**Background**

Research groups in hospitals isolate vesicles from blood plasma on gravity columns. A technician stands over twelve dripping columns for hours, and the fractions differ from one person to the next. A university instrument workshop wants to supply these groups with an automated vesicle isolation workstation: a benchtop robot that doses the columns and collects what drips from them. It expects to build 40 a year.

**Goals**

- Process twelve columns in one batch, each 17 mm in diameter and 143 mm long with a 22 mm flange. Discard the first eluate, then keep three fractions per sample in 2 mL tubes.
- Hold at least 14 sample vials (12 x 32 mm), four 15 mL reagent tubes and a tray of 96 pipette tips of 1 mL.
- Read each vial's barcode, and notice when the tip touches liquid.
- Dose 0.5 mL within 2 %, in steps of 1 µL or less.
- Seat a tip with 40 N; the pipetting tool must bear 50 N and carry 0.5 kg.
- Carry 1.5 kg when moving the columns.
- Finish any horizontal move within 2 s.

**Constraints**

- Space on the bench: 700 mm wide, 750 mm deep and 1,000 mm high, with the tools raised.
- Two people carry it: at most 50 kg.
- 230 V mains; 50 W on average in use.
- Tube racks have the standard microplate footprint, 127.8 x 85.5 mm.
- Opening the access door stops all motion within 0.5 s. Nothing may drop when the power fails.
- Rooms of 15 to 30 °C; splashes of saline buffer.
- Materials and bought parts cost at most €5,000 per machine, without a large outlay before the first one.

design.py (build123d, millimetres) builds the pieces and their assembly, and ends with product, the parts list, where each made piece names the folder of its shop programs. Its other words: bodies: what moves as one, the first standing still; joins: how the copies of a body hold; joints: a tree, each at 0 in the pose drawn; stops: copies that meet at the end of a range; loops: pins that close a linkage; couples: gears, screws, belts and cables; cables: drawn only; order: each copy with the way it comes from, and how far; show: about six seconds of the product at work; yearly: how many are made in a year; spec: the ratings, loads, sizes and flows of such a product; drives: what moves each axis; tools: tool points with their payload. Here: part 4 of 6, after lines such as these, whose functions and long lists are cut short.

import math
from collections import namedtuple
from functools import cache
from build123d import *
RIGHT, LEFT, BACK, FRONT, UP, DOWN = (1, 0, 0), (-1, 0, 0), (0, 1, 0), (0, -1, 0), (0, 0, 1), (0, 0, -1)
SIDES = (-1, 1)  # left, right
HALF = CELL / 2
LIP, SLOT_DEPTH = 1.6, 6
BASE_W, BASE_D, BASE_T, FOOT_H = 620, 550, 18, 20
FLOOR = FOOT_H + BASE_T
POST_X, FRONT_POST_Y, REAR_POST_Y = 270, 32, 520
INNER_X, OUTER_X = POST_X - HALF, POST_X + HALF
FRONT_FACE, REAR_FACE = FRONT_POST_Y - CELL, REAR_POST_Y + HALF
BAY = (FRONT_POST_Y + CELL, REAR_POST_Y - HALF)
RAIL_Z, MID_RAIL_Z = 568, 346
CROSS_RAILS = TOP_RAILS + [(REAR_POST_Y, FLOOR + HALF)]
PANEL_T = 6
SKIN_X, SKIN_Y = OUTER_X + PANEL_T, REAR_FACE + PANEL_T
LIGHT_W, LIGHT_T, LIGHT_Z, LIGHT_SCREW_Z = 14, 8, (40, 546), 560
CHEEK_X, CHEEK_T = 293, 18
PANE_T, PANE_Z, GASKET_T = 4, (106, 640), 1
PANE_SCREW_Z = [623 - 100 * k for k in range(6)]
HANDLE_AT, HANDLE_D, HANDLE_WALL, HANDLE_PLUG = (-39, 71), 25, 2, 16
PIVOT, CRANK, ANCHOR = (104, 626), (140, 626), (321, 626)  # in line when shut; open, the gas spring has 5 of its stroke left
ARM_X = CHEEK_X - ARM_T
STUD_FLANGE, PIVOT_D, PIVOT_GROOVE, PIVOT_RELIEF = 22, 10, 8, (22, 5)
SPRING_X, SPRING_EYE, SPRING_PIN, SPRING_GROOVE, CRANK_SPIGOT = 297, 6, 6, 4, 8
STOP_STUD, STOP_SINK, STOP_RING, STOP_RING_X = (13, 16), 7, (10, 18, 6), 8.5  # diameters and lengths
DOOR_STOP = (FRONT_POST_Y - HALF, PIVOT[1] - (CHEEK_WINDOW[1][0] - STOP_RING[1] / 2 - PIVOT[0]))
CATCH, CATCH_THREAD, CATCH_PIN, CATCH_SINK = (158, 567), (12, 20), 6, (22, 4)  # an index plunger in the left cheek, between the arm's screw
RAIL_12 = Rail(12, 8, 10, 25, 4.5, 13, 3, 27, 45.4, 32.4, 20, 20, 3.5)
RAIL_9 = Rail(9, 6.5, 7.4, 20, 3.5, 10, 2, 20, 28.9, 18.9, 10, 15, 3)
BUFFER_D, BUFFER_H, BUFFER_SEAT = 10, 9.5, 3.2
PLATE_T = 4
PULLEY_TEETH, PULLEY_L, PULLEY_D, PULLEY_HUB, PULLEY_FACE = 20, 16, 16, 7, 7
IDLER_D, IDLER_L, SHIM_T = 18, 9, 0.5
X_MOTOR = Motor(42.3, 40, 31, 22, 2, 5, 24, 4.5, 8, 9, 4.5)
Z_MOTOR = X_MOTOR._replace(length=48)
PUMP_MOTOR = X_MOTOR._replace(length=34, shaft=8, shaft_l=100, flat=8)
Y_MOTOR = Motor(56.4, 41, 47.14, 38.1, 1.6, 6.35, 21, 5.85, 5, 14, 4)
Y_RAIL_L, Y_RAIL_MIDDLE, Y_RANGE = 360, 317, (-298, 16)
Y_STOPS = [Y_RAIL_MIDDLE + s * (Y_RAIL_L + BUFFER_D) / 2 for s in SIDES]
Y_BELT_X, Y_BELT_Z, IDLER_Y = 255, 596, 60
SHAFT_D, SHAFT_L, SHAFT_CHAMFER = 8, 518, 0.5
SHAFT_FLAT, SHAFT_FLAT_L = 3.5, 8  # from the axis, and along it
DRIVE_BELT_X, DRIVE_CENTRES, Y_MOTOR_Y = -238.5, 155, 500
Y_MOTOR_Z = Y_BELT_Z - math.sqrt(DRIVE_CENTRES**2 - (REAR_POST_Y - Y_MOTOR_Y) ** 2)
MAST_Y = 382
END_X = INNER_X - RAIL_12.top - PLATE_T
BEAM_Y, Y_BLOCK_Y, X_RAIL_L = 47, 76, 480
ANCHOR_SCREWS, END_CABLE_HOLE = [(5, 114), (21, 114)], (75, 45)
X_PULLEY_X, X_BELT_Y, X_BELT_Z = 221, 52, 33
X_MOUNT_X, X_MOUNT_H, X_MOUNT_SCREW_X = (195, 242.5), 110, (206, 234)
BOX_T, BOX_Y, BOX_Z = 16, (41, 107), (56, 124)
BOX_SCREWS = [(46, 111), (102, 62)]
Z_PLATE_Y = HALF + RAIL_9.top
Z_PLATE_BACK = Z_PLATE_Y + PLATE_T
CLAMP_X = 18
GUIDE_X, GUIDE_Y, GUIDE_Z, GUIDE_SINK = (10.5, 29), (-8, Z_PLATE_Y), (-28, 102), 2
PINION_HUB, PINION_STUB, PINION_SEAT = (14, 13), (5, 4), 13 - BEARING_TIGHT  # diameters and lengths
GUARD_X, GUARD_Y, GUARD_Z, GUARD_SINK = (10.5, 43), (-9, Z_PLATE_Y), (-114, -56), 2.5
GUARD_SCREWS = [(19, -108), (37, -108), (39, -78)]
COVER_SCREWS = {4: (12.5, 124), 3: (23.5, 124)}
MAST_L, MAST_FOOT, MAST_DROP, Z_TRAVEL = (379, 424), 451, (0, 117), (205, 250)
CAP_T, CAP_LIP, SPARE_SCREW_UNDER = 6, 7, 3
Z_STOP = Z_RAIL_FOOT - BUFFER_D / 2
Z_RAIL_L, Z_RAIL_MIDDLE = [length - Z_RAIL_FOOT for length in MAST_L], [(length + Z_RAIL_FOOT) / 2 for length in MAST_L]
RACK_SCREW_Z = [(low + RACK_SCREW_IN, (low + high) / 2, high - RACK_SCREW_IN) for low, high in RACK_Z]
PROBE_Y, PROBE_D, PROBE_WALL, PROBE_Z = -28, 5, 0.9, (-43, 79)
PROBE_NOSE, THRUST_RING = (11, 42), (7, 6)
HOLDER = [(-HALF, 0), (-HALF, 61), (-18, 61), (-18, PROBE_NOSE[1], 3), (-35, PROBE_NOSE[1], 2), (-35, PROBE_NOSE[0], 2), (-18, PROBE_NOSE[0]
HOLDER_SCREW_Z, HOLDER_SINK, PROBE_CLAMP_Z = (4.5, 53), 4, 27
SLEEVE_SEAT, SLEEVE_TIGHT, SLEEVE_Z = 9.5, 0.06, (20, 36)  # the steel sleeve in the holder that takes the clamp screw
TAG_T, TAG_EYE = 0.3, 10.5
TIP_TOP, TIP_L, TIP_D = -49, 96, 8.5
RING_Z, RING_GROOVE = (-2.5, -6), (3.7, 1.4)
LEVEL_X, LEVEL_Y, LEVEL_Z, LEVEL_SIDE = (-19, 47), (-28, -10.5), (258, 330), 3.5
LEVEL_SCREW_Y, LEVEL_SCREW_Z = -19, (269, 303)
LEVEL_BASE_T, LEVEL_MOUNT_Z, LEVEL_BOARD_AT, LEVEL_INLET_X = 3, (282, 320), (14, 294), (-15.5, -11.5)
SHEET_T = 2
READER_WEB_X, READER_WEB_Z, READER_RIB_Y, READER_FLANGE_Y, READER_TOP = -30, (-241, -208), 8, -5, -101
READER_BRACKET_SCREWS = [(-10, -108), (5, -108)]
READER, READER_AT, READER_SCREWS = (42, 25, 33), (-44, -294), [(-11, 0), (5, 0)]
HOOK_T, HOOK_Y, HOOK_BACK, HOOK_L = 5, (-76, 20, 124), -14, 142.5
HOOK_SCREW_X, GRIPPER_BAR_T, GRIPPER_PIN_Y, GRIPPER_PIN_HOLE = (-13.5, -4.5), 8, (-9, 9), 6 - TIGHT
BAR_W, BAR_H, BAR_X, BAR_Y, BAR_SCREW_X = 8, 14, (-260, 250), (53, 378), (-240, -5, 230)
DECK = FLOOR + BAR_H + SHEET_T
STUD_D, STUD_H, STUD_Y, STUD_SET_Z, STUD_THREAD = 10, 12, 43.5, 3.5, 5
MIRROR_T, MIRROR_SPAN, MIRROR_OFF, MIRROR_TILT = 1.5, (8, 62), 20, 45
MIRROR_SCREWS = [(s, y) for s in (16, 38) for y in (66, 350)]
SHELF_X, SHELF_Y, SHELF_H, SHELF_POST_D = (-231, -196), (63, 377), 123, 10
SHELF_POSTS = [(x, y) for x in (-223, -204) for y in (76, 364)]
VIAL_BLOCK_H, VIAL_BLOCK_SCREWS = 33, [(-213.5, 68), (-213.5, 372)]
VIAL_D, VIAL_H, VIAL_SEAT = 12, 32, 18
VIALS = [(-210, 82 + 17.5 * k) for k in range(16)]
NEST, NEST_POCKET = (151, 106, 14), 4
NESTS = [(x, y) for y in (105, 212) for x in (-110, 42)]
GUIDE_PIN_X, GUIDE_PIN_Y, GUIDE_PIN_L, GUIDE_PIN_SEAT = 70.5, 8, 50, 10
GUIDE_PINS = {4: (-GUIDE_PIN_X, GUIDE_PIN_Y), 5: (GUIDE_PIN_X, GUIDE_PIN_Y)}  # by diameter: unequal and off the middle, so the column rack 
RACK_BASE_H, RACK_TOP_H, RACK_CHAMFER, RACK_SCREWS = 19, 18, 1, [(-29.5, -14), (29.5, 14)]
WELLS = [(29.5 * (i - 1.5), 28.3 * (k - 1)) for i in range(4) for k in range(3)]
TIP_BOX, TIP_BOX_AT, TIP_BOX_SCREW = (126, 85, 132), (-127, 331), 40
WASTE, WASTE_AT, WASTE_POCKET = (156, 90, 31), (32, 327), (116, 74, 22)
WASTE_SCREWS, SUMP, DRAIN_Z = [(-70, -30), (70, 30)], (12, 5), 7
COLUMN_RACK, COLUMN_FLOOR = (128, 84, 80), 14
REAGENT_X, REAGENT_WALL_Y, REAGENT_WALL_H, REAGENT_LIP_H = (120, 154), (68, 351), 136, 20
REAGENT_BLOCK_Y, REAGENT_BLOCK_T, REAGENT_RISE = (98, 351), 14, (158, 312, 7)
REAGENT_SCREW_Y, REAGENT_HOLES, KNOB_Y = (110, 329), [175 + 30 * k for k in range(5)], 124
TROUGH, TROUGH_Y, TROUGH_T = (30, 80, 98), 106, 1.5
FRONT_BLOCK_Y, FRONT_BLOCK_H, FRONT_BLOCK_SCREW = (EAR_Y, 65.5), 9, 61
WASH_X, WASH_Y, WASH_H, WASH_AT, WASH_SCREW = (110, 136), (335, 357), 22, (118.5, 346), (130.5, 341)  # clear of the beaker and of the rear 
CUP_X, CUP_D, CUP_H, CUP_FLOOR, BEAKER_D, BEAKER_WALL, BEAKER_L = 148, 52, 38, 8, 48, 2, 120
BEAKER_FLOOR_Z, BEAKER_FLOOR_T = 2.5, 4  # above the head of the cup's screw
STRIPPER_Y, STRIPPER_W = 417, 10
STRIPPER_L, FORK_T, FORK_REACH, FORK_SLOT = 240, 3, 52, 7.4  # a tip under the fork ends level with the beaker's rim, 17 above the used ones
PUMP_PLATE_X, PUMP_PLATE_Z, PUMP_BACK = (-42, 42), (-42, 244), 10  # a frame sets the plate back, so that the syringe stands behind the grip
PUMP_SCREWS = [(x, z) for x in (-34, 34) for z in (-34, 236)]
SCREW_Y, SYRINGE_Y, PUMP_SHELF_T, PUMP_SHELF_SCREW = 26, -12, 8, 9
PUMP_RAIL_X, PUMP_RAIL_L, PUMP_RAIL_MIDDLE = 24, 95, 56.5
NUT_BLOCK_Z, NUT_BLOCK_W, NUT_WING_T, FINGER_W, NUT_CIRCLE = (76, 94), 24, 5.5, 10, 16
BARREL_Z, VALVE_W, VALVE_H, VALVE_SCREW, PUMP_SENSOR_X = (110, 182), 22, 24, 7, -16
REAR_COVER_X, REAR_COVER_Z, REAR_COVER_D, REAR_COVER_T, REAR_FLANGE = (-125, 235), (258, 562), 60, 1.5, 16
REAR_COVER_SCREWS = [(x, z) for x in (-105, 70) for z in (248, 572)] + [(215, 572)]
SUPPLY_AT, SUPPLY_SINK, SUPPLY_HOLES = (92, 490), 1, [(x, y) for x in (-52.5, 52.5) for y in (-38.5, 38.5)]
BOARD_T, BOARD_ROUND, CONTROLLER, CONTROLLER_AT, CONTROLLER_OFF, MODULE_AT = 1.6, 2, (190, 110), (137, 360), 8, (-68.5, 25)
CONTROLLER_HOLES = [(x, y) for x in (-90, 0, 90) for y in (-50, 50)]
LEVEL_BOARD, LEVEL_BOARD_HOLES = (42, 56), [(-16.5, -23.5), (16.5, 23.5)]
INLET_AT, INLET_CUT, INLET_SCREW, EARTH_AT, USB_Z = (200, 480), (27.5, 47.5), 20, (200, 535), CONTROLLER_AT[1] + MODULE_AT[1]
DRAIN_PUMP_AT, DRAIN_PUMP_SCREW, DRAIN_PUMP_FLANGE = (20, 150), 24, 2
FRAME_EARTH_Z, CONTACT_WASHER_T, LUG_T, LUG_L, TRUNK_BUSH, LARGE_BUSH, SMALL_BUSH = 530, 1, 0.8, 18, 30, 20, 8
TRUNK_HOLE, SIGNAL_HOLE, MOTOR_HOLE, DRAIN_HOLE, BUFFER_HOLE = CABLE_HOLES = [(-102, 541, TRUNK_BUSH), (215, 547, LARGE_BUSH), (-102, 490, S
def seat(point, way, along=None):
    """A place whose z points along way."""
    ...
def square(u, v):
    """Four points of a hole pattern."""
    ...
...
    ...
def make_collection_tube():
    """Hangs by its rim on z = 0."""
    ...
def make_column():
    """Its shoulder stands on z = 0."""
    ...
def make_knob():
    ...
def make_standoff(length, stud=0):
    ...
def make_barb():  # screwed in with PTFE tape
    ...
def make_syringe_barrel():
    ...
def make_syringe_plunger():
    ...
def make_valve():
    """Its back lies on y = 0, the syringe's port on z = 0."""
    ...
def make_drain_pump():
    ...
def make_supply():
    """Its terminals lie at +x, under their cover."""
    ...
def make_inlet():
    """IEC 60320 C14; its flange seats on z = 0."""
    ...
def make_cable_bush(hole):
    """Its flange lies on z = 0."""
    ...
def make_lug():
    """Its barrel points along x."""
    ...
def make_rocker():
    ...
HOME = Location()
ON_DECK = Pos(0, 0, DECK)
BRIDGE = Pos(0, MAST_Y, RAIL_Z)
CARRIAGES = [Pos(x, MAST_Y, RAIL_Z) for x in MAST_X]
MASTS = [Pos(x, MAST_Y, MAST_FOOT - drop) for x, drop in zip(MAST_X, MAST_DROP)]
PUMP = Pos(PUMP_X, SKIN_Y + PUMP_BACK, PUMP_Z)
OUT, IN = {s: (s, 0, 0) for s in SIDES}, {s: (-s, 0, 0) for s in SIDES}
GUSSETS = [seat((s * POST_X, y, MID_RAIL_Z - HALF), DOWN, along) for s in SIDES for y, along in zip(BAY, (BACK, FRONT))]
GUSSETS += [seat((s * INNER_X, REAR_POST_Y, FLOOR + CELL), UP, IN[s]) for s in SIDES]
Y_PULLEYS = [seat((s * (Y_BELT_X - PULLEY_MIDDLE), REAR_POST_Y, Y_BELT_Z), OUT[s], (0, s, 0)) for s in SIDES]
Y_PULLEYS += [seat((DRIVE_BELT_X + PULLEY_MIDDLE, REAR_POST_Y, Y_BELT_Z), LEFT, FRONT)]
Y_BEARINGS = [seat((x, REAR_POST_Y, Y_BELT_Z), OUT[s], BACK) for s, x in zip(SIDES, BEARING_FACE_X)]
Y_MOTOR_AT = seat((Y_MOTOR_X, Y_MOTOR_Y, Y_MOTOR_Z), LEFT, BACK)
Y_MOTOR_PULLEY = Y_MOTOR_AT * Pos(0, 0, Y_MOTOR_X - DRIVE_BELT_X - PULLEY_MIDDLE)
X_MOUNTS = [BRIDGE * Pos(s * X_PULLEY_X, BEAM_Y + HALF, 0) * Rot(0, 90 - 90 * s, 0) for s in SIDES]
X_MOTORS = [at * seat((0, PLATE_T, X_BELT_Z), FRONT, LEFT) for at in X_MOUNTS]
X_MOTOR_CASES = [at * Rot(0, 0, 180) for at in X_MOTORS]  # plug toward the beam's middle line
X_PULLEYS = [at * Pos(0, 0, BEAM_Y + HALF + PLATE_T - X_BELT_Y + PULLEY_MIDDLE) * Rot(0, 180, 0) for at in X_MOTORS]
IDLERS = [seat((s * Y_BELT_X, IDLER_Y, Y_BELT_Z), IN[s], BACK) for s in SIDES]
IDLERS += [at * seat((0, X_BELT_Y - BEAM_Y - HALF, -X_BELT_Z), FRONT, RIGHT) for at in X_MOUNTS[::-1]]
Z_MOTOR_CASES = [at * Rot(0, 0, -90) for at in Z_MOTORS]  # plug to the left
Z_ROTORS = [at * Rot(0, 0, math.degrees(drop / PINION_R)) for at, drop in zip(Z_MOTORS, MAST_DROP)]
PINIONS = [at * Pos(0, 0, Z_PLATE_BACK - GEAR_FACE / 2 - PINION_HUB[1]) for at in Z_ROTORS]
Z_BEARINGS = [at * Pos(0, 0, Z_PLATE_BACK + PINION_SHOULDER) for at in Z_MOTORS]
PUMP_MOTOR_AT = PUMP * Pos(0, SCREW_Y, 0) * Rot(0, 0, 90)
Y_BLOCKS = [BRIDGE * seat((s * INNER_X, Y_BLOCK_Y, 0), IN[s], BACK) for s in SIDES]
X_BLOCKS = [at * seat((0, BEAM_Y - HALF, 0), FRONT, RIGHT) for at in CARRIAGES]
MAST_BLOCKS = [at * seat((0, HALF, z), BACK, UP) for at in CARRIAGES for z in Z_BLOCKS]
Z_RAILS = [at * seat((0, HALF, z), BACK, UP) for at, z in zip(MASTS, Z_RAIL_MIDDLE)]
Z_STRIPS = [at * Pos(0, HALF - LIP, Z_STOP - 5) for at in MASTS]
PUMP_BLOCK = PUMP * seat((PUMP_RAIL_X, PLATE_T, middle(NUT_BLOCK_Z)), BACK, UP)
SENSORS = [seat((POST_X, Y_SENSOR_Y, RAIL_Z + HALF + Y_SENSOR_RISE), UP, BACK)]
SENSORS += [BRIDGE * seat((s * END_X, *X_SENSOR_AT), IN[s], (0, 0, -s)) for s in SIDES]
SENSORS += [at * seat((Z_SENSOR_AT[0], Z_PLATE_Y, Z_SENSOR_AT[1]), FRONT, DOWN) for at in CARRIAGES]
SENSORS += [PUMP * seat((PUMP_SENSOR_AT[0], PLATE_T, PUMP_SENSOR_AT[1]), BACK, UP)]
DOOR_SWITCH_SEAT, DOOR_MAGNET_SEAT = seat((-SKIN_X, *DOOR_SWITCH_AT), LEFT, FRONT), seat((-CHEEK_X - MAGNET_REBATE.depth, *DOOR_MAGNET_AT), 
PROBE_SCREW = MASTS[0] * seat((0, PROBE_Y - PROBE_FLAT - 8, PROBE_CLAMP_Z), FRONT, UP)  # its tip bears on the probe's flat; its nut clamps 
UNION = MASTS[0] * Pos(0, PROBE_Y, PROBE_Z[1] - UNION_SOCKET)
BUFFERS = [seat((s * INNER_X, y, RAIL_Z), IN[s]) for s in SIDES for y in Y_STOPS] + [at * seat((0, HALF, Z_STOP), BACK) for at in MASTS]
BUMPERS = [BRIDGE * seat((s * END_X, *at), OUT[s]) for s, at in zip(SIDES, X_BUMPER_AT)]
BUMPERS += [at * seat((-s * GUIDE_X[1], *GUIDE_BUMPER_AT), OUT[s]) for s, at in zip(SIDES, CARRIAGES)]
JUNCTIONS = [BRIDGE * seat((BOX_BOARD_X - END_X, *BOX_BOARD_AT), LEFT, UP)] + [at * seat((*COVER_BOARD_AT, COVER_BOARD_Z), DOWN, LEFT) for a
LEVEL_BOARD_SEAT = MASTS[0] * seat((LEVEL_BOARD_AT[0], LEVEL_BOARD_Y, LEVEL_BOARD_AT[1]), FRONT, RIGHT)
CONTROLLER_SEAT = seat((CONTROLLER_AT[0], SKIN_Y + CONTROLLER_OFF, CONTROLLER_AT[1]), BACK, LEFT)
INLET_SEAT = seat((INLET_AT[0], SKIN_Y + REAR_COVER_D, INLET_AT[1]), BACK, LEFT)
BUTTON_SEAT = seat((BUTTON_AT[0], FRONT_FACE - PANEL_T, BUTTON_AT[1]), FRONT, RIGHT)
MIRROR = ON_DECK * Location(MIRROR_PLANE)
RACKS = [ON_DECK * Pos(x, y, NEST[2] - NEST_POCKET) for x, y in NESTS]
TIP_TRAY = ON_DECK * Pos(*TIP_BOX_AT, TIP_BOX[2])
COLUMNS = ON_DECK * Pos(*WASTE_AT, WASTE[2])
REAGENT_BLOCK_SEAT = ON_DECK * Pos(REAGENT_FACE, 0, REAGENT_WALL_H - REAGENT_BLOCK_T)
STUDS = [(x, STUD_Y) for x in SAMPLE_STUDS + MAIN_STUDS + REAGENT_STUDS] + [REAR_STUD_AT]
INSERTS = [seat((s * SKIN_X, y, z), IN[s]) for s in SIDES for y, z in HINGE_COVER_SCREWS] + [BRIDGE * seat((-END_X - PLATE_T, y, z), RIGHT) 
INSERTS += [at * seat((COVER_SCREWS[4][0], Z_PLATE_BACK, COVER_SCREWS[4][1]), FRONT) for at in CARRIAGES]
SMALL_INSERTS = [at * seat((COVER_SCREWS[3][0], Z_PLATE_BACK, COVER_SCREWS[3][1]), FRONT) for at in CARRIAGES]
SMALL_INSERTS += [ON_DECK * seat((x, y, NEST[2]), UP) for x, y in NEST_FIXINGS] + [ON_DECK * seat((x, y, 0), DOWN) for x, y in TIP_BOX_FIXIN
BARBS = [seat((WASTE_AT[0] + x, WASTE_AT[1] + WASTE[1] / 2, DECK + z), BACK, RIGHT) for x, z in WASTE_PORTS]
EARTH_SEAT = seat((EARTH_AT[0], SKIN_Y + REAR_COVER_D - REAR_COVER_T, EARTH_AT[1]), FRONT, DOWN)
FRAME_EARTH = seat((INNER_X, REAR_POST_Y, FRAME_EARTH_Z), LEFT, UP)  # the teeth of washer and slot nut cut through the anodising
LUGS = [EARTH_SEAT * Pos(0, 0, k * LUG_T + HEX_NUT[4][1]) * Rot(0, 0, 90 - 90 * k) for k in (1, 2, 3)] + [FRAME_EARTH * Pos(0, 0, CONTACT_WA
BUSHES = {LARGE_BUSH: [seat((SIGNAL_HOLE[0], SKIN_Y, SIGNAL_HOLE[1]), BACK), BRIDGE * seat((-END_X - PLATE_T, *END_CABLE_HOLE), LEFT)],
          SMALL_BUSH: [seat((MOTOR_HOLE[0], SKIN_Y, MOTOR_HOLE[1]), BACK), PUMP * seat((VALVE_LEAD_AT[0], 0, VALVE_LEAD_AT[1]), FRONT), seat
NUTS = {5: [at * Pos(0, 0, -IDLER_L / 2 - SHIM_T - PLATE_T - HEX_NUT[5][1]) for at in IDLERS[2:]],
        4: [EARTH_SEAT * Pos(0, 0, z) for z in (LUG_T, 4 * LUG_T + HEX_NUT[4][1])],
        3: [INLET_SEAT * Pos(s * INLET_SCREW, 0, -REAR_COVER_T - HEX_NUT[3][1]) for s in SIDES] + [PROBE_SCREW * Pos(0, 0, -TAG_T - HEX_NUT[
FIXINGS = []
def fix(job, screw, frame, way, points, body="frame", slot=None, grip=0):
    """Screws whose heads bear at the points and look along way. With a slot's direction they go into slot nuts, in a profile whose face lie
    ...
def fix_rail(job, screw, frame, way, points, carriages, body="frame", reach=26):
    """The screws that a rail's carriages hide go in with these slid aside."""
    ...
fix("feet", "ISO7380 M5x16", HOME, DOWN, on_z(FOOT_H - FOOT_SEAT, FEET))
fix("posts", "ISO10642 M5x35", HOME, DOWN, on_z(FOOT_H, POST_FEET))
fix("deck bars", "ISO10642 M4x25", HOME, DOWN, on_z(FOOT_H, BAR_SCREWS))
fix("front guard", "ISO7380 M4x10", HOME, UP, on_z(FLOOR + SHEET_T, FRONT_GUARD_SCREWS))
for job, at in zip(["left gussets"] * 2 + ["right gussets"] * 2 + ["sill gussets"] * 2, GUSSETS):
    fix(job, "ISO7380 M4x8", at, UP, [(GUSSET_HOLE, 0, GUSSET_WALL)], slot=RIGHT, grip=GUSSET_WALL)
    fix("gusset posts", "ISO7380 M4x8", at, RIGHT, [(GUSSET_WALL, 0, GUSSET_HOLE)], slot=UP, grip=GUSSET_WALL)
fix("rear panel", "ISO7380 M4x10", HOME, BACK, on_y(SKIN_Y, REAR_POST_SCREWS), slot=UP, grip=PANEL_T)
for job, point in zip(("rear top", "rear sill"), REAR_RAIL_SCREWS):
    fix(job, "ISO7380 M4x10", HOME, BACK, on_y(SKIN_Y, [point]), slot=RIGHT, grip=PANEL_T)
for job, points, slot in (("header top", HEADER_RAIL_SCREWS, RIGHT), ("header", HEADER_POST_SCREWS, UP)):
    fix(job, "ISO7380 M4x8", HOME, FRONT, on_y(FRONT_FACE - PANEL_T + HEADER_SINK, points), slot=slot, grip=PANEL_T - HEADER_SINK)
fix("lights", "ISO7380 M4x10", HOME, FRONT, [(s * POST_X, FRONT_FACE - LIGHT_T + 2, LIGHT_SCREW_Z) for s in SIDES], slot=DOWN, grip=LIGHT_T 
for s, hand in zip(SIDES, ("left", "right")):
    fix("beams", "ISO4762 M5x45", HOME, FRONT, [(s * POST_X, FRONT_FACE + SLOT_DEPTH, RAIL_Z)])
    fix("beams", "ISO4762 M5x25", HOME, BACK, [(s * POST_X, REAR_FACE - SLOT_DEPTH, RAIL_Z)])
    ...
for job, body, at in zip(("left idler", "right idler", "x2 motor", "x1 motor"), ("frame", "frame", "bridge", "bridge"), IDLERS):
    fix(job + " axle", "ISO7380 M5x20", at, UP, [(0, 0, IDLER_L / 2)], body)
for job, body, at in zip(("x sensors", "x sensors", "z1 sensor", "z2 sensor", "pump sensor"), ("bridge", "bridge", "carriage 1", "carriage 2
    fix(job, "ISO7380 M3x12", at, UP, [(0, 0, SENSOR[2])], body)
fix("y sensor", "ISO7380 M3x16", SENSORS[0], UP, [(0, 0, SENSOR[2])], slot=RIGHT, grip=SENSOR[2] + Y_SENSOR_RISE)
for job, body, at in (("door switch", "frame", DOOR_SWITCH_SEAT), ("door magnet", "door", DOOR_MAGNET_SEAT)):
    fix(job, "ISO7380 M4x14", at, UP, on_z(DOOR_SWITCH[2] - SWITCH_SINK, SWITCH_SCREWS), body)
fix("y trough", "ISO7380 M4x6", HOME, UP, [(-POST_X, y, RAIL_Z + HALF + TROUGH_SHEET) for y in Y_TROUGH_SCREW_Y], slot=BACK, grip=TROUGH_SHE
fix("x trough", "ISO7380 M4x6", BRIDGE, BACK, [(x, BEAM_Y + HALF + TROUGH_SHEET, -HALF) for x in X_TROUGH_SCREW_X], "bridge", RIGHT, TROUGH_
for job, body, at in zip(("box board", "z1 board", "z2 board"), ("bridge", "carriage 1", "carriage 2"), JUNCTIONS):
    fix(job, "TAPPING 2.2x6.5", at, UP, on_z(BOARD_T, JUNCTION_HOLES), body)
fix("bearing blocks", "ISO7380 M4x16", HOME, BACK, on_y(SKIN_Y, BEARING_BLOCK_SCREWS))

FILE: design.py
fix("y mount", "ISO7380 M4x16", HOME, BACK, on_y(SKIN_Y, Y_MOUNT_SCREWS))
fix("y motor", "ISO4762 M4x12", Y_MOTOR_AT, DOWN, on_z(-Y_MOTOR.front, square(Y_MOTOR.pitch, Y_MOTOR.pitch)))
fix("y motor pulley", "ISO4026 M3x5", Y_MOTOR_PULLEY, BACK, [(0, Y_MOTOR.flat - Y_MOTOR.shaft / 2 + 5, PULLEY_HUB / 2)], "y motor")
for at in Y_PULLEYS:
    fix("y pulleys", "ISO4026 M3x4", at, BACK, [(0, SHAFT_FLAT + 4, PULLEY_HUB / 2)], "cross shaft")
fix_rail("x rail", "ISO4762 M3x8", BRIDGE, FRONT, [(x, BEAM_Y - HALF - RAIL_12.height + RAIL_12.sink, 0) for x in X_RAIL_SCREWS], X_BLOCKS, "bridge")
fix("bridge box", "ISO4762 M3x16", BRIDGE, RIGHT, on_x(BOX_T - 4 - END_X, BOX_SCREWS), "bridge")
fix("cable anchor", "ISO10642 M4x10", BRIDGE, RIGHT, on_x(-END_X, ANCHOR_SCREWS), "bridge")

for k, n in enumerate("12"):
    carriage, mast, on_carriage, on_mast = CARRIAGES[k], MASTS[k], "carriage " + n, "mast " + n
    fix(f"x{n} mount", "ISO7380 M4x8", X_MOUNTS[k], BACK, [(x - X_PULLEY_X, PLATE_T, -HALF) for x in X_MOUNT_SCREW_X], "bridge", RIGHT, PLATE_T)
    fix(f"x{n} motor", "ISO10642 M3x8", X_MOTORS[k], UP, on_z(PLATE_T, square(X_MOTOR.pitch, X_MOTOR.pitch)), "bridge")
    fix(f"x{n} pulley", "ISO4026 M3x5", X_PULLEYS[k], BACK, [(0, X_MOTOR.flat - X_MOTOR.shaft / 2 + 5, PULLEY_HUB / 2)], f"x{n} motor")
    fix(f"x{n} clamp", "ISO4762 M3x20", carriage, BACK, on_y(Z_PLATE_BACK + X_CLAMP_BODY, X_CLAMP_SCREWS[k]), on_carriage)
    fix("z plates", "ISO10642 M3x6", carriage, FRONT, on_y(Z_PLATE_Y + BLOCK_SINK[RAIL_12], square(RAIL_12.along, RAIL_12.across)), on_carriage)
    fix("masts", "ISO10642 M3x6", carriage, BACK, on_y(Z_PLATE_BACK - BLOCK_SINK[RAIL_9], Z_BLOCK_SCREWS), on_carriage)
    fix(f"z{n} motor", "ISO10642 M3x8", carriage, FRONT, on_y(Z_PLATE_Y, Z_MOTOR_SCREWS), on_carriage)
    fix(f"z{n} pinion", "ISO4026 M3x5", PINIONS[k], BACK, [(0, Z_MOTOR.flat - Z_MOTOR.shaft / 2 + 5, PINION_HUB[1] / 2)], f"z{n} motor")
    fix("guides", "ISO7380 M4x30", carriage, FRONT, on_y(GUIDE_Y[0] + GUIDE_SINK, GUIDE_SCREWS), on_carriage)
    fix("guards", "ISO4762 M3x30", carriage, FRONT, on_y(GUARD_Y[0] + GUARD_SINK, GUARD_SCREWS), on_carriage)
    fix("covers", "ISO10642 M4x10", carriage, FRONT, on_y(Z_PLATE_Y, [COVER_SCREWS[4]]), on_carriage)
    fix("covers", "ISO10642 M3x8", carriage, FRONT, on_y(Z_PLATE_Y, [COVER_SCREWS[3]]), on_carriage)
    fix_rail(f"z{n} rail", "ISO4762 M3x8", mast, BACK, [(0, HALF + RAIL_9.height - RAIL_9.sink, z) for z in Z_RAIL_SCREWS[k]], MAST_BLOCKS, on_mast, 18)
    fix(f"z{n} rail", "ISO4762 M3x8", mast, BACK, [(0, HALF + BUFFER_SEAT, Z_STOP)], on_mast)
    fix(f"z{n} rack", "ISO4762 M3x12", mast, LEFT, [(SLOT_DEPTH - HALF, 0, z) for z in RACK_SCREW_Z[k]], on_mast)
    fix(f"z{n} cap", "ISO10642 M5x16", mast, UP, [(0, 0, MAST_L[k] + CAP_T)], on_mast)
    fix(f"z{n} spare", "ISO7380 M4x5", mast, RIGHT, [(HALF, 0, MAST_L[k] - SPARE_SCREW_UNDER)], on_mast, DOWN)  # holds nothing

fix("holder", "ISO4762 M4x8", MASTS[0], FRONT, [(0, HOLDER[2][0] + HOLDER_SINK, z) for z in HOLDER_SCREW_Z], "mast 1", UP, -HALF - HOLDER[2][0] - HOLDER_SINK)
fix("probe", "ISO4762 M3x8", PROBE_SCREW, UP, [(0, 0, 0)], "mast 1")
fix("level base", "ISO10642 M4x8", MASTS[0], FRONT, [(0, -HALF - LEVEL_BASE_T, z) for z in LEVEL_MOUNT_Z], "mast 1", UP, LEVEL_BASE_T)
fix("level board", "TAPPING 2.2x6.5", LEVEL_BOARD_SEAT, UP, on_z(BOARD_T, LEVEL_BOARD_HOLES), "mast 1")
for s, x in zip(SIDES, LEVEL_X):
    fix("level box", "TAPPING 2.2x6.5", MASTS[0], OUT[s], [(x - 2 * s, LEVEL_SCREW_Y, z) for z in LEVEL_SCREW_Z], "mast 1")
fix("reader bracket", "ISO7380 M4x6", CARRIAGES[0], BACK, on_y(Z_PLATE_BACK + SHEET_T, READER_BRACKET_SCREWS), "carriage 1")
fix("reader", "ISO7380 M3x6", CARRIAGES[0], BACK, on_y(READER_FLANGE_Y + SHEET_T / 2, shifted(READER_SCREWS, READER_AT)), "carriage 1")
fix("gripper", "ISO4762 M5x20", MASTS[1], DOWN, [(0, 0, -GRIPPER_BAR_T)], "mast 2")
fix("hooks", "ISO7380 M3x16", MASTS[1], UP, on_z(0, HOOK_SCREWS), "mast 2")
fix("rear hook", "ISO10642 M3x12", MASTS[1], BACK, on_y(HOOK_Y[2] + HOOK_T / 2, REAR_HOOK_SCREWS), "mast 2")

for job, studs in (("sample studs", STUDS[:2]), ("main studs", STUDS[2:4]), ("reagent studs", STUDS[4:])):
    fix(job, "ISO4762 M4x6", ON_DECK, UP, on_z(0, studs))
for job, bar, studs in (("tray clamps", BAR_Y[0], STUDS[:-1]), ("tray stop", BAR_Y[1], STUDS[-1:])):
    fix(job, "ISO4026 M4x10", ON_DECK, FRONT, [(x, bar - BAR_W / 2 - 10, STUD_SET_Z - STUD_H - SHEET_T) for x, _ in studs])
fix("trays", "ISO7380 M4x8", ON_DECK, UP, [(x, BAR_Y[1], 0) for x in TRAY_SCREW_X[:3]])
fix("cup", "ISO7380 M4x16", ON_DECK, UP, [(CUP_X, BAR_Y[1], CUP_FLOOR)])
fix("shelf feet", "ISO7380 M4x10", ON_DECK, DOWN, on_z(-SHEET_T, SHELF_POSTS))
fix("shelf", "ISO7380 M4x10", ON_DECK, UP, on_z(SHELF_H + SHEET_T, SHELF_POSTS))
fix("vial block", "ISO7380 M4x10", ON_DECK, DOWN, on_z(SHELF_H, VIAL_BLOCK_SCREWS))
fix("mirror feet", "ISO7380 M3x6", MIRROR, DOWN, [(s, -y, -SHEET_T / 2) for s, y in MIRROR_SCREWS])
fix("mirror", "ISO7380 M3x6", MIRROR, UP, [(s, -y, SHEET_T / 2 + MIRROR_OFF + MIRROR_T) for s, y in MIRROR_SCREWS])
fix("nests", "ISO10642 M3x16", ON_DECK, DOWN, on_z(-SHEET_T, NEST_FIXINGS))
for k, rack in enumerate(RACKS, 1):
    fix(f"rack {k}", "ISO4762 M4x25", rack, DOWN, on_z(4.5, RACK_SCREWS))
fix("tip box", "ISO10642 M3x6", ON_DECK, DOWN, on_z(-SHEET_T, TIP_BOX_FIXINGS))
fix("waste", "ISO7380 M4x10", ON_DECK, DOWN, on_z(-SHEET_T, shifted(WASTE_SCREWS, WASTE_AT)))
fix("reagent block", "ISO7380 M4x10", ON_DECK, RIGHT, [(REAGENT_FACE + SHEET_T, y, REAGENT_SCREW_Z) for y in REAGENT_SCREW_Y])
fix("reagent seat", "ISO7380 M4x10", ON_DECK, DOWN, on_z(-SHEET_T, shifted(REAGENT_SEAT_SCREWS, REAGENT_SEAT_AT)))
fix("trough stop", "ISO7380 M4x10", ON_DECK, DOWN, [(REAGENT_MIDDLE, FRONT_BLOCK_SCREW, -SHEET_T)])
fix("wash well", "ISO4762 M4x20", ON_DECK, UP, [(*WASH_SCREW, REAGENT_WALL_H + WASH_H - WASH_SINK)])
fix("fork", "ISO7380 M5x12", HOME, UP, [(CUP_X, STRIPPER_Y, FLOOR + STRIPPER_L + FORK_T)])

fix("pump", "ISO7380 M4x20", PUMP, FRONT, on_y(-PUMP_BACK - PANEL_T, PUMP_SCREWS))
fix("pump shelf", "ISO10642 M4x12", PUMP, FRONT, on_y(0, PUMP_SHELF_SCREWS))
fix("pump motor", "ISO10642 M3x12", PUMP_MOTOR_AT, UP, on_z(PUMP_SHELF_T, square(PUMP_MOTOR.pitch, PUMP_MOTOR.pitch)))
fix_rail("pump rail", "ISO4762 M3x6", PUMP, BACK, [(PUMP_RAIL_X, PLATE_T + RAIL_9.height - RAIL_9.sink, z) for z in PUMP_RAIL_SCREWS], [PUMP_BLOCK])
fix("nut block", "ISO4762 M3x8", PUMP, BACK, on_y(PLATE_T + RAIL_9.top + NUT_WING_T, PUMP_BLOCK_SCREWS), "plunger")
fix("lead nut", "ISO4762 M3x12", PUMP, UP, [(0, SCREW_Y + s * NUT_CIRCLE / 2, NUT_BLOCK_Z[1] + NUT_FLANGE) for s in SIDES], "plunger")
fix("plunger", "ISO4762 M3x25", PUMP, DOWN, [(0, SYRINGE_Y, NUT_BLOCK_Z[0])], "plunger")
fix("valve", "ISO4762 M3x10", PUMP, BACK, on_y(PLATE_T, VALVE_SCREWS))
fix("supply", "ISO10642 M3x8", HOME, FRONT, on_y(REAR_FACE + SUPPLY_SINK, shifted(SUPPLY_HOLES, SUPPLY_AT)))
fix("controller", "ISO7380 M3x6", CONTROLLER_SEAT, UP, on_z(BOARD_T, CONTROLLER_HOLES))
fix("rear cover", "ISO7380 M4x6", HOME, BACK, on_y(SKIN_Y + REAR_COVER_T, REAR_COVER_SCREWS))
fix("inlet", "ISO10642 M3x8", INLET_SEAT, UP, [(s * INLET_SCREW, 0, 3) for s in SIDES])
fix("earth stud", "ISO7380 M4x12", HOME, BACK, on_y(SKIN_Y + REAR_COVER_D, [EARTH_AT]))
fix("frame earth", "ISO7380 M4x6", LUGS[3], UP, [(0, 0, LUG_T)], slot=RIGHT, grip=LUG_T + CONTACT_WASHER_T)
fix("drain pump", "ISO7380 M3x8", HOME, BACK, on_y(SKIN_Y + DRAIN_PUMP_FLANGE, DRAIN_PUMP_SCREWS))


def screw_name(screw):
    standard, sizes = screw.split()
    return f"{SCREW_NAMES[standard]} {sizes}"


def placed_screws(screw):
    return [fixing.at * make_screw(screw) for fixing in FIXINGS if fixing.screw == screw]


def nut_name(fixing):
    """Upright slots get nuts with a sprung ball."""
    upright = abs(fixing.nut.x_axis.direction.Z) > 0.5
    return f"{'Slot' if upright else 'Hammer'} nut M{screw_size(fixing.screw)[1]:g}"


def nut_places(name):
    return [fixing.nut for fixing in FIXINGS if fixing.nut is not None and nut_name(fixing) == name]


if __name__ == "__main__":
    front_post, rear_post, cross_rail, side_rail, slot_nut = make_front_post(), make_rear_post(), make_cross_rail(), make_side_rail(), make_slot_nut()
    foot, gusset, light_bar, light_clip, bumper, buffer, sensor = make_foot(), make_gusset(), make_light_bar(), make_light_clip(), make_bumper(), make_buffer(), make_sensor()
    gasket, plug, cap, arm, pivot, crank, anchor = make_pane_gasket(), make_handle_plug(), make_handle_cap(), make_door_arm(), make_pivot_stud(), make_crank_stud(), make_anchor_stud()
    door_pad, spring_tube, spring_rod, pivot_clip, spring_clip = make_door_pad(), make_spring_tube(), make_spring_rod(), make_e_clip(PIVOT_GROOVE, 16, 1), make_e_clip(SPRING_GROOVE, 9, 0.7)
    stop_stud, stop_ring = make_stop_stud(), make_ring(*STOP_RING)
    y_rail, y_strip, idler_block, bearing_block, y_clamp = make_rail(RAIL_12, Y_RAIL_L), make_y_nut_strip(), make_idler_block(), make_bearing_block(), make_y_clamp()
    shaft_pulley, x_pulley, idler, sleeve = make_pulley(SHAFT_D), make_pulley(X_MOTOR.shaft), make_idler(), make_idler_sleeve()
    y_outer, y_inner, z_outer, z_inner = make_ring(10.8, 16, 5), make_ring(8, 10.6, 5), make_ring(7.8, 13, 4), make_ring(5, 7.6, 4)
    shaft_shim, idler_shim, washer, insert_4, insert_3 = make_ring(8.1, 10.5, SHIM_T), make_ring(5.1, 8, SHIM_T), make_ring(4.3, 9, 0.8), make_insert(4), make_insert(3)
    x_caps, x_stator, x_shaft, z_caps, z_stator = make_motor_caps(X_MOTOR), make_motor_stator(X_MOTOR), make_motor_shaft(X_MOTOR), make_motor_caps(Z_MOTOR), make_motor_stator(Z_MOTOR)
    x_plate, z_plate, x_clamp, left_guide, right_guide, guard = make_x_motor_plate(), make_z_plate(), make_x_clamp(), make_left_guide(), make_right_guide(), make_pinion_guard()
    pinion, brake, mast_cap = make_pinion(), make_motor_brake(), make_mast_cap()
    deck_bar, stud, shelf_post, vial, nest, rack_base, rack_top = make_deck_bar(), make_tray_stud(), make_shelf_post(), make_vial(), make_nest(), make_rack_base(), make_rack_top()
    tube, column, gripper_pin, o_ring = make_collection_tube(), make_column(), make_pin(6, 2 * GRIPPER_BAR_T), make_o_ring()
    nest_pin = {d: make_grooved_pin(d, GUIDE_PIN_L) for d in GUIDE_PINS}

    carriage_board, mirror_standoff, board_standoff, hammer_nut = make_carriage_board(), make_standoff(MIRROR_OFF), make_standoff(CONTROLLER_OFF, PANEL_T), make_hammer_nut(4)
    barb, panel_insert, lug, large_bush, small_bush = make_barb(), make_panel_insert(), make_lug(), make_cable_bush(LARGE_BUSH), make_cable_bush(SMALL_BUSH)
    nut = {thread: make_nut(thread) for thread in HEX_NUT}
    assembly = Compound(children=[
        Pos(0, 0, FOOT_H) * make_base(),  # Base-1
        *[Pos(x, y, FOOT_H) * foot for x, y in FEET],  # Foot
        *[Pos(s * POST_X, FRONT_POST_Y, FLOOR) * front_post for s in SIDES],  # Front post
        *[Pos(s * POST_X, REAR_POST_Y, FLOOR) * rear_post for s in SIDES],  # Rear post
        *[seat((-INNER_X, y, z), RIGHT, BACK) * cross_rail for y, z in CROSS_RAILS],  # Cross rail
        *[seat((s * POST_X, BAY[0], z), BACK, RIGHT) * side_rail for z in (MID_RAIL_Z, RAIL_Z) for s in SIDES],  # Side rail
        *[at * gusset for at in GUSSETS],  # Gusset
        Pos(OUTER_X, 0, 0) * make_side_panel(),  # Side panel-1
        Pos(-OUTER_X, 0, 0) * make_left_side_panel(),  # Left side panel-1
        Pos(0, REAR_FACE, 0) * make_rear_panel(),  # Rear panel-1
        Pos(0, FRONT_FACE - PANEL_T, 0) * make_header(),  # Header-1
        BUTTON_SEAT * make_button_body(),  # Button body-1
        BUTTON_SEAT * make_button(),  # Button-1
        BUTTON_SEAT * Pos(0, 0, -PANEL_T - BUTTON_NUT_Z) * make_button_nut(),  # Button nut-1
        *[Pos(s * POST_X, FRONT_FACE, LIGHT_Z[0]) * light_bar for s in SIDES],  # Light bar
        *[Pos(s * POST_X, FRONT_FACE, LIGHT_Z[1]) * light_clip for s in SIDES],  # Light clip
        Pos(0, 0, FLOOR) * make_front_guard(),  # Front guard-1
        Pos(-CHEEK_X, 0, 0) * make_left_cheek(),  # Left cheek-1
        Pos(CHEEK_X, 0, 0) * make_right_cheek(),  # Right cheek-1
        *[Pos(s * (CHEEK_X + CHEEK_T / 2), 0, 0) * gasket for s in SIDES],  # Pane gasket
        Pos(0, -GASKET_T, 0) * make_pane(),  # Pane-1
        *[Pos(s * (SKIN_X - PANEL_T / 2), 0, 0) * door_pad for s in SIDES],  # Door pad
        *[seat((s * (CHEEK_X + CHEEK_T / 2), -GASKET_T - PANE_T, z), FRONT) * washer for s in SIDES for z in PANE_SCREW_Z],  # Washer
        seat((0, *HANDLE_AT), RIGHT) * make_handle(),  # Handle-1
        *[seat((s * CHEEK_X, *HANDLE_AT), IN[s]) * plug for s in SIDES],  # Handle plug
        *[seat((s * (CHEEK_X + CHEEK_T), *HANDLE_AT), OUT[s]) * cap for s in SIDES],  # Handle cap
        *[Pos(x, 0, 0) * arm for x in (-CHEEK_X, ARM_X)],  # Door arm
        *[seat((s * SKIN_X, *PIVOT), OUT[s]) * pivot for s in SIDES],  # Pivot stud
        *[seat((s * ARM_X, *CRANK), OUT[s]) * crank for s in SIDES],  # Crank stud
        *[seat((s * SKIN_X, *ANCHOR), OUT[s]) * anchor for s in SIDES],  # Anchor stud
        *[seat((s * (SKIN_X + PIVOT_CLIP_Z), *PIVOT), OUT[s], DOWN) * pivot_clip for s in SIDES],  # Pivot clip
        *[seat((s * SPRING_CLIP_X, *at), OUT[s], DOWN) * spring_clip for at in (CRANK, ANCHOR) for s in SIDES],  # Spring clip
        *[seat((s * SPRING_X, *ANCHOR), RIGHT, FRONT) * spring_tube for s in SIDES],  # Gas spring tube
        *[seat((s * SPRING_X, *CRANK), RIGHT, FRONT) * spring_rod for s in SIDES],  # Gas spring rod
        *[seat((s * SKIN_X, *DOOR_STOP), OUT[s]) * stop_stud for s in SIDES],  # Stop stud
        *[seat((s * (SKIN_X + STOP_RING_X), *DOOR_STOP), OUT[s]) * stop_ring for s in SIDES],  # Stop ring
        Pos(-SKIN_X, 0, 0) * make_left_hinge_cover(),  # Left hinge cover-1
        Pos(SKIN_X, 0, 0) * make_right_hinge_cover(),  # Right hinge cover-1
        DOOR_SWITCH_SEAT * make_door_switch(),  # Door switch-1
        DOOR_MAGNET_SEAT * make_door_switch(),  # Door magnet-1
        seat((CATCH_SINK[1] - CHEEK_X - CHEEK_T, *CATCH), LEFT) * make_door_catch(),  # Door catch-1
        *[seat((s * (INNER_X + LIP), Y_STOPS[0] - 5, RAIL_Z), BACK, (0, 0, s)) * Rot(0, 0, 180) * y_strip for s in SIDES],  # Y nut strip
        *[seat((s * INNER_X, Y_RAIL_MIDDLE, RAIL_Z), IN[s], BACK) * y_rail for s in SIDES],  # Y rail
        *[at * make_rail_carriage(RAIL_12) for at in Y_BLOCKS],  # Y block
        *[Pos(s * POST_X, IDLER_Y, RAIL_Z + HALF) * idler_block for s in SIDES],  # Idler block
        *[at * idler for at in IDLERS],  # Idler
        *[at * sleeve for at in IDLERS],  # Idler sleeve
        *[at * Pos(0, 0, -IDLER_L / 2 - SHIM_T) * idler_shim for at in IDLERS],  # Idler shim
        *[at * bearing_block for at in Y_BEARINGS],  # Bearing block
        *[at * Pos(0, 0, -5) * y_outer for at in Y_BEARINGS],  # Shaft bearing outer
        *[at * Pos(0, 0, -5) * y_inner for at in Y_BEARINGS],  # Shaft bearing inner
        *[at * shaft_shim for at in Y_BEARINGS],  # Shaft shim
        seat((0, REAR_POST_Y, Y_BELT_Z), RIGHT, UP) * make_cross_shaft(),  # Cross shaft-1
        *[at * shaft_pulley for at in Y_PULLEYS],  # Shaft pulley
        Y_MOTOR_AT * make_y_motor_mount(),  # Y motor mount-1
        Y_MOTOR_AT * make_motor_caps(Y_MOTOR),  # Y motor caps-1
        Y_MOTOR_AT * make_motor_stator(Y_MOTOR),  # Y motor stator-1
        Y_MOTOR_AT * make_motor_shaft(Y_MOTOR),  # Y motor shaft-1
        Y_MOTOR_PULLEY * make_pulley(Y_MOTOR.shaft),  # Y motor pulley-1
        seat((DRIVE_BELT_X, Y_MOTOR_Y, Y_MOTOR_Z), RIGHT, (0, REAR_POST_Y - Y_MOTOR_Y, Y_BELT_Z - Y_MOTOR_Z)) * make_belt(DRIVE_CENTRES),  # Drive belt-1
        *[seat((s * Y_BELT_X, REAR_POST_Y, Y_BELT_Z), RIGHT, FRONT) * make_belt(REAR_POST_Y - IDLER_Y) for s in SIDES],  # Y belt
        Pos(-POST_X, 0, RAIL_Z + HALF) * make_y_trough(),  # Y trough-1
        BRIDGE * Pos(0, BEAM_Y, 0) * make_bridge_beam(),  # Bridge beam-1
        BRIDGE * Pos(0, BEAM_Y + HALF, 0) * make_x_trough(),  # X trough-1
        BRIDGE * Pos(-END_X, 0, 0) * make_left_end_plate(),  # Left end plate-1
        BRIDGE * Pos(END_X, 0, 0) * make_right_end_plate(),  # Right end plate-1
        *[Pos(s * (END_X + PLATE_T), MAST_Y + BEAM_Y, Y_BELT_Z) * Rot(0, 0, -90 * s) * y_clamp for s in SIDES],  # Y clamp
        BRIDGE * Pos(-END_X, 0, 0) * make_bridge_box(),  # Bridge box-1
        JUNCTIONS[0] * make_bridge_board(),  # Bridge board-1
        BRIDGE * Pos(-END_X - PLATE_T, 0, 0) * make_cable_anchor(),  # Cable anchor-1
        BRIDGE * seat((0, BEAM_Y - HALF, 0), FRONT, RIGHT) * make_rail(RAIL_12, X_RAIL_L),  # X rail-1
        *[at * make_rail_carriage(RAIL_12) for at in X_BLOCKS],  # X block
        *[at * x_plate for at in X_MOUNTS],  # X motor plate
        *[at * x_caps for at in X_MOTOR_CASES],  # X motor caps
        *[at * x_stator for at in X_MOTOR_CASES],  # X motor stator
        *[at * x_shaft for at in X_MOTORS],  # X motor shaft
        *[at * x_pulley for at in X_PULLEYS],  # X pulley
        *[BRIDGE * seat((s * X_PULLEY_X, X_BELT_Y, s * X_BELT_Z), FRONT, IN[s]) * make_belt(2 * X_PULLEY_X) for s in SIDES],  # X belt
        *[at * Pos(0, Z_PLATE_Y, 0) * z_plate for at in CARRIAGES],  # Z plate
        *[at * Pos(-s * CLAMP_X, Z_PLATE_BACK, s * X_BELT_Z) * Rot(0, 90 - 90 * s, 0) * x_clamp for s, at in zip(SIDES, CARRIAGES)],  # X clamp
        *[at * left_guide for at in CARRIAGES],  # Left guide
        *[at * right_guide for at in CARRIAGES],  # Right guide
        *[at * guard for at in CARRIAGES],  # Pinion guard
        *[at * z_caps for at in Z_MOTOR_CASES],  # Z motor caps
        *[at * z_stator for at in Z_MOTOR_CASES],  # Z motor stator
        *[at * brake for at in Z_MOTOR_CASES],  # Z motor brake
        *[at * x_shaft for at in Z_ROTORS],  # Z motor shaft
        *[at * pinion for at in PINIONS],  # Pinion
        *[at * z_outer for at in Z_BEARINGS],  # Pinion bearing outer
        *[at * z_inner for at in Z_BEARINGS],  # Pinion bearing inner
        CARRIAGES[0] * make_probe_cover(),  # Probe cover-1
        CARRIAGES[1] * make_gripper_cover(),  # Gripper cover-1
        *[at * carriage_board for at in JUNCTIONS[1:]],  # Carriage board
        CARRIAGES[0] * make_reader_bracket(),  # Reader bracket-1
        CARRIAGES[0] * Pos(READER_AT[0], READER_FLANGE_Y - SHEET_T / 2, READER_AT[1]) * make_reader(),  # Reader-1
        MASTS[0] * make_mast(),  # Mast-1
        MASTS[1] * make_gripper_mast(),  # Gripper mast-1
        Z_STRIPS[0] * make_z_nut_strip(),  # Z nut strip-1
        Z_STRIPS[1] * make_gripper_nut_strip(),  # Gripper nut strip-1
        Z_RAILS[0] * make_rail(RAIL_9, Z_RAIL_L[0]),  # Z rail-1
        Z_RAILS[1] * make_rail(RAIL_9, Z_RAIL_L[1]),  # Gripper rail-1
        *[at * make_rail_carriage(RAIL_9) for at in MAST_BLOCKS[:2]],  # Z block
        *[at * make_rail_carriage(RAIL_9) for at in MAST_BLOCKS[2:]],  # Gripper block
        MASTS[0] * make_rack(),  # Rack-1
        MASTS[1] * make_gripper_rack(),  # Gripper rack-1
        *[at * Pos(0, 0, length) * mast_cap for at, length in zip(MASTS, MAST_L)],  # Mast cap
        MASTS[0] * make_probe_holder(),  # Probe holder-1
        MASTS[0] * Pos(0, PROBE_Y, SLEEVE_Z[0]) * make_clamp_sleeve(),  # Clamp sleeve-1
        MASTS[0] * Pos(0, PROBE_Y, PROBE_Z[0]) * make_probe_tube(),  # Probe tube-1
        MASTS[0] * Pos(0, PROBE_Y, PROBE_NOSE[0]) * make_thrust_ring(),  # Thrust ring-1
        UNION * make_union(),  # Probe union-1
        PROBE_SCREW * Pos(0, 0, -TAG_T) * make_solder_tag(),  # Solder tag-1
        MASTS[0] * Pos(0, PROBE_Y, TIP_TOP) * make_tip_cone(),  # Tip cone-1
        *[MASTS[0] * Pos(0, PROBE_Y, TIP_TOP + z) * o_ring for z in RING_Z],  # O-ring
        MASTS[0] * Pos(0, PROBE_Y, TIP_TOP) * make_tip(),  # Tip-1
        MASTS[0] * make_level_base(),  # Level base-1
        LEVEL_BOARD_SEAT * make_level_board(),  # Level board-1
        MASTS[0] * make_level_box(),  # Level box-1
        MASTS[1] * make_gripper_bar(),  # Gripper bar-1
        *[MASTS[1] * Pos(0, y, -GRIPPER_BAR_T) * gripper_pin for y in GRIPPER_PIN_Y],  # Gripper pin
        MASTS[1] * Pos(HOOK_BACK, HOOK_Y[0], -GRIPPER_BAR_T - HOOK_L) * make_front_hook(),  # Front hook-1
        MASTS[1] * Pos(HOOK_BACK, HOOK_Y[1], -GRIPPER_BAR_T - HOOK_L) * make_middle_hook(),  # Middle hook-1
        MASTS[1] * Pos(HOOK_BACK, HOOK_Y[2], -GRIPPER_BAR_T - HOOK_L) * make_rear_hook(),  # Rear hook-1
        *[Pos(0, y, FLOOR) * deck_bar for y in BAR_Y],  # Deck bar
        *[Pos(x, y, DECK - SHEET_T - STUD_H) * stud for x, y in STUDS],  # Tray stud
        ON_DECK * make_sample_tray(),  # Sample tray-1
        *[MIRROR * Pos(s, -y, SHEET_T / 2) * mirror_standoff for s, y in MIRROR_SCREWS],  # Mirror standoff
        MIRROR * Pos(0, 0, SHEET_T / 2 + MIRROR_OFF) * make_mirror(),  # Mirror-1
        *[Pos(x, y, DECK) * shelf_post for x, y in SHELF_POSTS],  # Shelf post
        Pos(0, 0, DECK + SHELF_H) * make_shelf(),  # Shelf-1
        Pos(0, 0, DECK + SHELF_H + SHEET_T) * make_vial_block(),  # Vial block-1
        *[Pos(x, y, DECK + SHELF_H + SHEET_T + VIAL_BLOCK_H - VIAL_SEAT) * vial for x, y in VIALS],  # Vial
        ON_DECK * make_main_tray(),  # Main tray-1
        *[Pos(x, y, DECK) * nest for x, y in NESTS],  # Nest
        *[Pos(x, y, DECK + NEST[2] - GUIDE_PIN_SEAT) * nest_pin[4] for x, y in shifted(NESTS, GUIDE_PINS[4])],  # Nest pin
        *[Pos(x, y, DECK + NEST[2] - GUIDE_PIN_SEAT) * nest_pin[5] for x, y in shifted(NESTS, GUIDE_PINS[5])],  # Nest key pin
        *[at * rack_base for at in RACKS],  # Rack base
        *[at * Pos(0, 0, RACK_BASE_H) * rack_top for at in RACKS],  # Rack top
        *[at * Pos(x, y, RACK_BASE_H + RACK_TOP_H) * Rot(0, 0, 0 if x < 0 else 180) * tube for at in RACKS for x, y in WELLS],  # Collection tube
        Pos(*TIP_BOX_AT, DECK) * make_tip_box(),  # Tip box-1
        TIP_TRAY * make_tip_tray(),  # Tip tray-1
        TIP_TRAY * make_racked_tips(),  # Racked tips-1
        Pos(*WASTE_AT, DECK) * make_waste_vessel(),  # Waste vessel-1
        COLUMNS * Pos(*GUIDE_PINS[4], -GUIDE_PIN_SEAT) * make_grooved_pin(4, 2 * GUIDE_PIN_SEAT),  # Waste pin-1
        COLUMNS * Pos(*GUIDE_PINS[5], -GUIDE_PIN_SEAT) * make_grooved_pin(5, 2 * GUIDE_PIN_SEAT),  # Waste key pin-1
        *[at * barb for at in BARBS],  # Hose barb
        COLUMNS * make_column_rack(),  # Column rack-1
        *[COLUMNS * Pos(x, y, COLUMN_FLOOR + 3) * column for x, y in WELLS],  # Column
        ON_DECK * make_reagent_tray(),  # Reagent tray-1
        REAGENT_BLOCK_SEAT * make_reagent_block(),  # Reagent block-1
        Pos(*REAGENT_SEAT_AT, DECK) * make_reagent_seat(),  # Reagent seat-1
        REAGENT_BLOCK_SEAT * Pos(-TROUGH[0] / 2, KNOB_Y, REAGENT_BLOCK_T) * make_knob(),  # Knob-1
        Pos(REAGENT_MIDDLE, TROUGH_Y, DECK) * make_trough(),  # Trough-1
        Pos(REAGENT_MIDDLE, TROUGH_Y, DECK) * make_trough_floor(),  # Trough floor-1
        ON_DECK * make_trough_stop(),  # Trough stop-1
        Pos(0, 0, DECK + REAGENT_WALL_H) * make_wash_well(),  # Wash well-1
        Pos(CUP_X, BAR_Y[1], DECK) * make_cup(),  # Cup-1
        Pos(CUP_X, BAR_Y[1], DECK + CUP_FLOOR) * make_tip_chute(),  # Tip chute-1
        Pos(CUP_X, BAR_Y[1], DECK + CUP_FLOOR + BEAKER_FLOOR_Z) * make_chute_floor(),  # Chute floor-1
        Pos(CUP_X, STRIPPER_Y, FLOOR) * make_stripper_post(),  # Stripper post-1
        Pos(CUP_X, STRIPPER_Y, FLOOR + STRIPPER_L) * make_stripper_fork(),  # Stripper fork-1
        PUMP * make_pump_frame(),  # Pump frame-1
        PUMP * make_pump_plate(),  # Pump plate-1
        PUMP * Pos(0, SCREW_Y, 0) * make_pump_shelf(),  # Pump shelf-1
        PUMP_MOTOR_AT * make_motor_caps(PUMP_MOTOR),  # Pump motor caps-1
        PUMP_MOTOR_AT * make_motor_stator(PUMP_MOTOR),  # Pump motor stator-1
        PUMP_MOTOR_AT * make_motor_shaft(PUMP_MOTOR),  # Lead screw-1
        PUMP * Pos(0, SCREW_Y, NUT_BLOCK_Z[1] - NUT_SEAT) * make_lead_nut(),  # Lead nut-1
        PUMP * seat((PUMP_RAIL_X, PLATE_T, PUMP_RAIL_MIDDLE), BACK, UP) * make_rail(RAIL_9, PUMP_RAIL_L),  # Pump rail-1
        PUMP_BLOCK * make_rail_carriage(RAIL_9),  # Pump block-1
        PUMP * Pos(0, 0, NUT_BLOCK_Z[0]) * make_nut_block(),  # Nut block-1
        PUMP * Pos(0, SYRINGE_Y, BARREL_Z[0]) * make_syringe_barrel(),  # Syringe barrel-1
        PUMP * Pos(0, SYRINGE_Y, NUT_BLOCK_Z[1]) * make_syringe_plunger(),  # Syringe plunger-1
        PUMP * Pos(0, 0, BARREL_Z[1]) * make_valve(),  # Valve-1
        seat((DRAIN_PUMP_AT[0], SKIN_Y, DRAIN_PUMP_AT[1]), BACK, LEFT) * make_drain_pump(),  # Drain pump-1
        seat((SUPPLY_AT[0], SKIN_Y, SUPPLY_AT[1]), BACK, RIGHT) * make_supply(),  # Power supply-1
        *[CONTROLLER_SEAT * Pos(x, y, -CONTROLLER_OFF) * board_standoff for x, y in CONTROLLER_HOLES],  # Board standoff
        CONTROLLER_SEAT * make_controller(),  # Controller-1
        Pos(0, SKIN_Y, 0) * make_rear_cover(),  # Rear cover-1
        INLET_SEAT * make_inlet(),  # Mains inlet-1
        INLET_SEAT * Pos(0, 14, 2) * Rot(0, -9, 0) * make_rocker(),  # Mains rocker-1
        EARTH_SEAT * make_ring(4.3, 8, LUG_T),  # Toothed washer-1
        FRAME_EARTH * make_ring(4.1, 14, CONTACT_WASHER_T),  # Contact washer-1
        *[at * lug for at in LUGS],  # Earth lug
        seat((TRUNK_HOLE[0], SKIN_Y, TRUNK_HOLE[1]), BACK) * make_cable_bush(TRUNK_BUSH),  # Trunk grommet-1
        *[at * large_bush for at in BUSHES[LARGE_BUSH]],  # Large grommet
        *[at * small_bush for at in BUSHES[SMALL_BUSH]],  # Small grommet
        *[at * sensor for at in SENSORS],  # Sensor
        SENSORS[0] * make_sensor_riser(),  # Sensor riser-1
        *[at * buffer for at in BUFFERS],  # Buffer

        *[at * bumper for at in BUMPERS],  # Bumper
        *[at * insert_4 for at in INSERTS],  # Insert M4
        *[at * insert_3 for at in SMALL_INSERTS],  # Insert M3
        *[seat((x, SKIN_Y, z), BACK) * panel_insert for x, z in REAR_COVER_SCREWS],  # Panel insert
        *[at * slot_nut for at in nut_places("Slot nut M4")],  # Slot nut M4
        *[at * hammer_nut for at in nut_places("Hammer nut M4")],  # Hammer nut M4
        *[at * make_hammer_nut(3) for at in nut_places("Hammer nut M3")],  # Hammer nut M3
        *[at * nut[3] for at in NUTS[3]],  # Nut M3
        *[at * nut[4] for at in NUTS[4]],  # Nut M4
        *[at * nut[5] for at in NUTS[5]],  # Nut M5
        *placed_screws("ISO10642 M3x6"),  # Sunk screw M3x6
        *placed_screws("ISO10642 M3x8"),  # Sunk screw M3x8
        *placed_screws("ISO10642 M3x12"),  # Sunk screw M3x12
        *placed_screws("ISO10642 M3x16"),  # Sunk screw M3x16
        *placed_screws("ISO10642 M4x8"),  # Sunk screw M4x8
        *placed_screws("ISO10642 M4x10"),  # Sunk screw M4x10
        *placed_screws("ISO10642 M4x12"),  # Sunk screw M4x12
        *placed_screws("ISO10642 M4x25"),  # Sunk screw M4x25
        *placed_screws("ISO10642 M5x12"),  # Sunk screw M5x12
        *placed_screws("ISO10642 M5x16"),  # Sunk screw M5x16
        *placed_screws("ISO10642 M5x35"),  # Sunk screw M5x35
        *placed_screws("ISO10642 M6x35"),  # Sunk screw M6x35
        *placed_screws("ISO4026 M3x4"),  # Set screw M3x4
        *placed_screws("ISO4026 M3x5"),  # Set screw M3x5
        *placed_screws("ISO4026 M4x10"),  # Set screw M4x10
        *placed_screws("ISO4762 M3x6"),  # Cap screw M3x6
        *placed_screws("ISO4762 M3x8"),  # Cap screw M3x8
        *placed_screws("ISO4762 M3x10"),  # Cap screw M3x10
        *placed_screws("ISO4762 M3x12"),  # Cap screw M3x12
        *placed_screws("ISO4762 M3x16"),  # Cap screw M3x16
        *placed_screws("ISO4762 M3x20"),  # Cap screw M3x20
        *placed_screws("ISO4762 M3x25"),  # Cap screw M3x25
        *placed_screws("ISO4762 M3x30"),  # Cap screw M3x30
        *placed_screws("ISO4762 M4x6"),  # Cap screw M4x6
        *placed_screws("ISO4762 M4x8"),  # Cap screw M4x8
        *placed_screws("ISO4762 M4x12"),  # Cap screw M4x12
        *placed_screws("ISO4762 M4x16"),  # Cap screw M4x16
        *placed_screws("ISO4762 M4x20"),  # Cap screw M4x20
        *placed_screws("ISO4762 M4x25"),  # Cap screw M4x25
        *placed_screws("ISO4762 M5x20"),  # Cap screw M5x20
        *placed_screws("ISO4762 M5x25"),  # Cap screw M5x25
        *placed_screws("ISO4762 M5x45"),  # Cap screw M5x45
        *placed_screws("ISO7380 M3x6"),  # Button screw M3x6
        *placed_screws("ISO7380 M3x8"),  # Button screw M3x8
        *placed_screws("ISO7380 M3x12"),  # Button screw M3x12
        *placed_screws("ISO7380 M3x16"),  # Button screw M3x16
        *placed_screws("ISO7380 M4x5"),  # Button screw M4x5
        *placed_screws("ISO7380 M4x6"),  # Button screw M4x6
        *placed_screws("ISO7380 M4x8"),  # Button screw M4x8
        *placed_screws("ISO7380 M4x10"),  # Button screw M4x10
        *placed_screws("ISO7380 M4x12"),  # Button screw M4x12
        *placed_screws("ISO7380 M4x14"),  # Button screw M4x14
        *placed_screws("ISO7380 M4x16"),  # Button screw M4x16
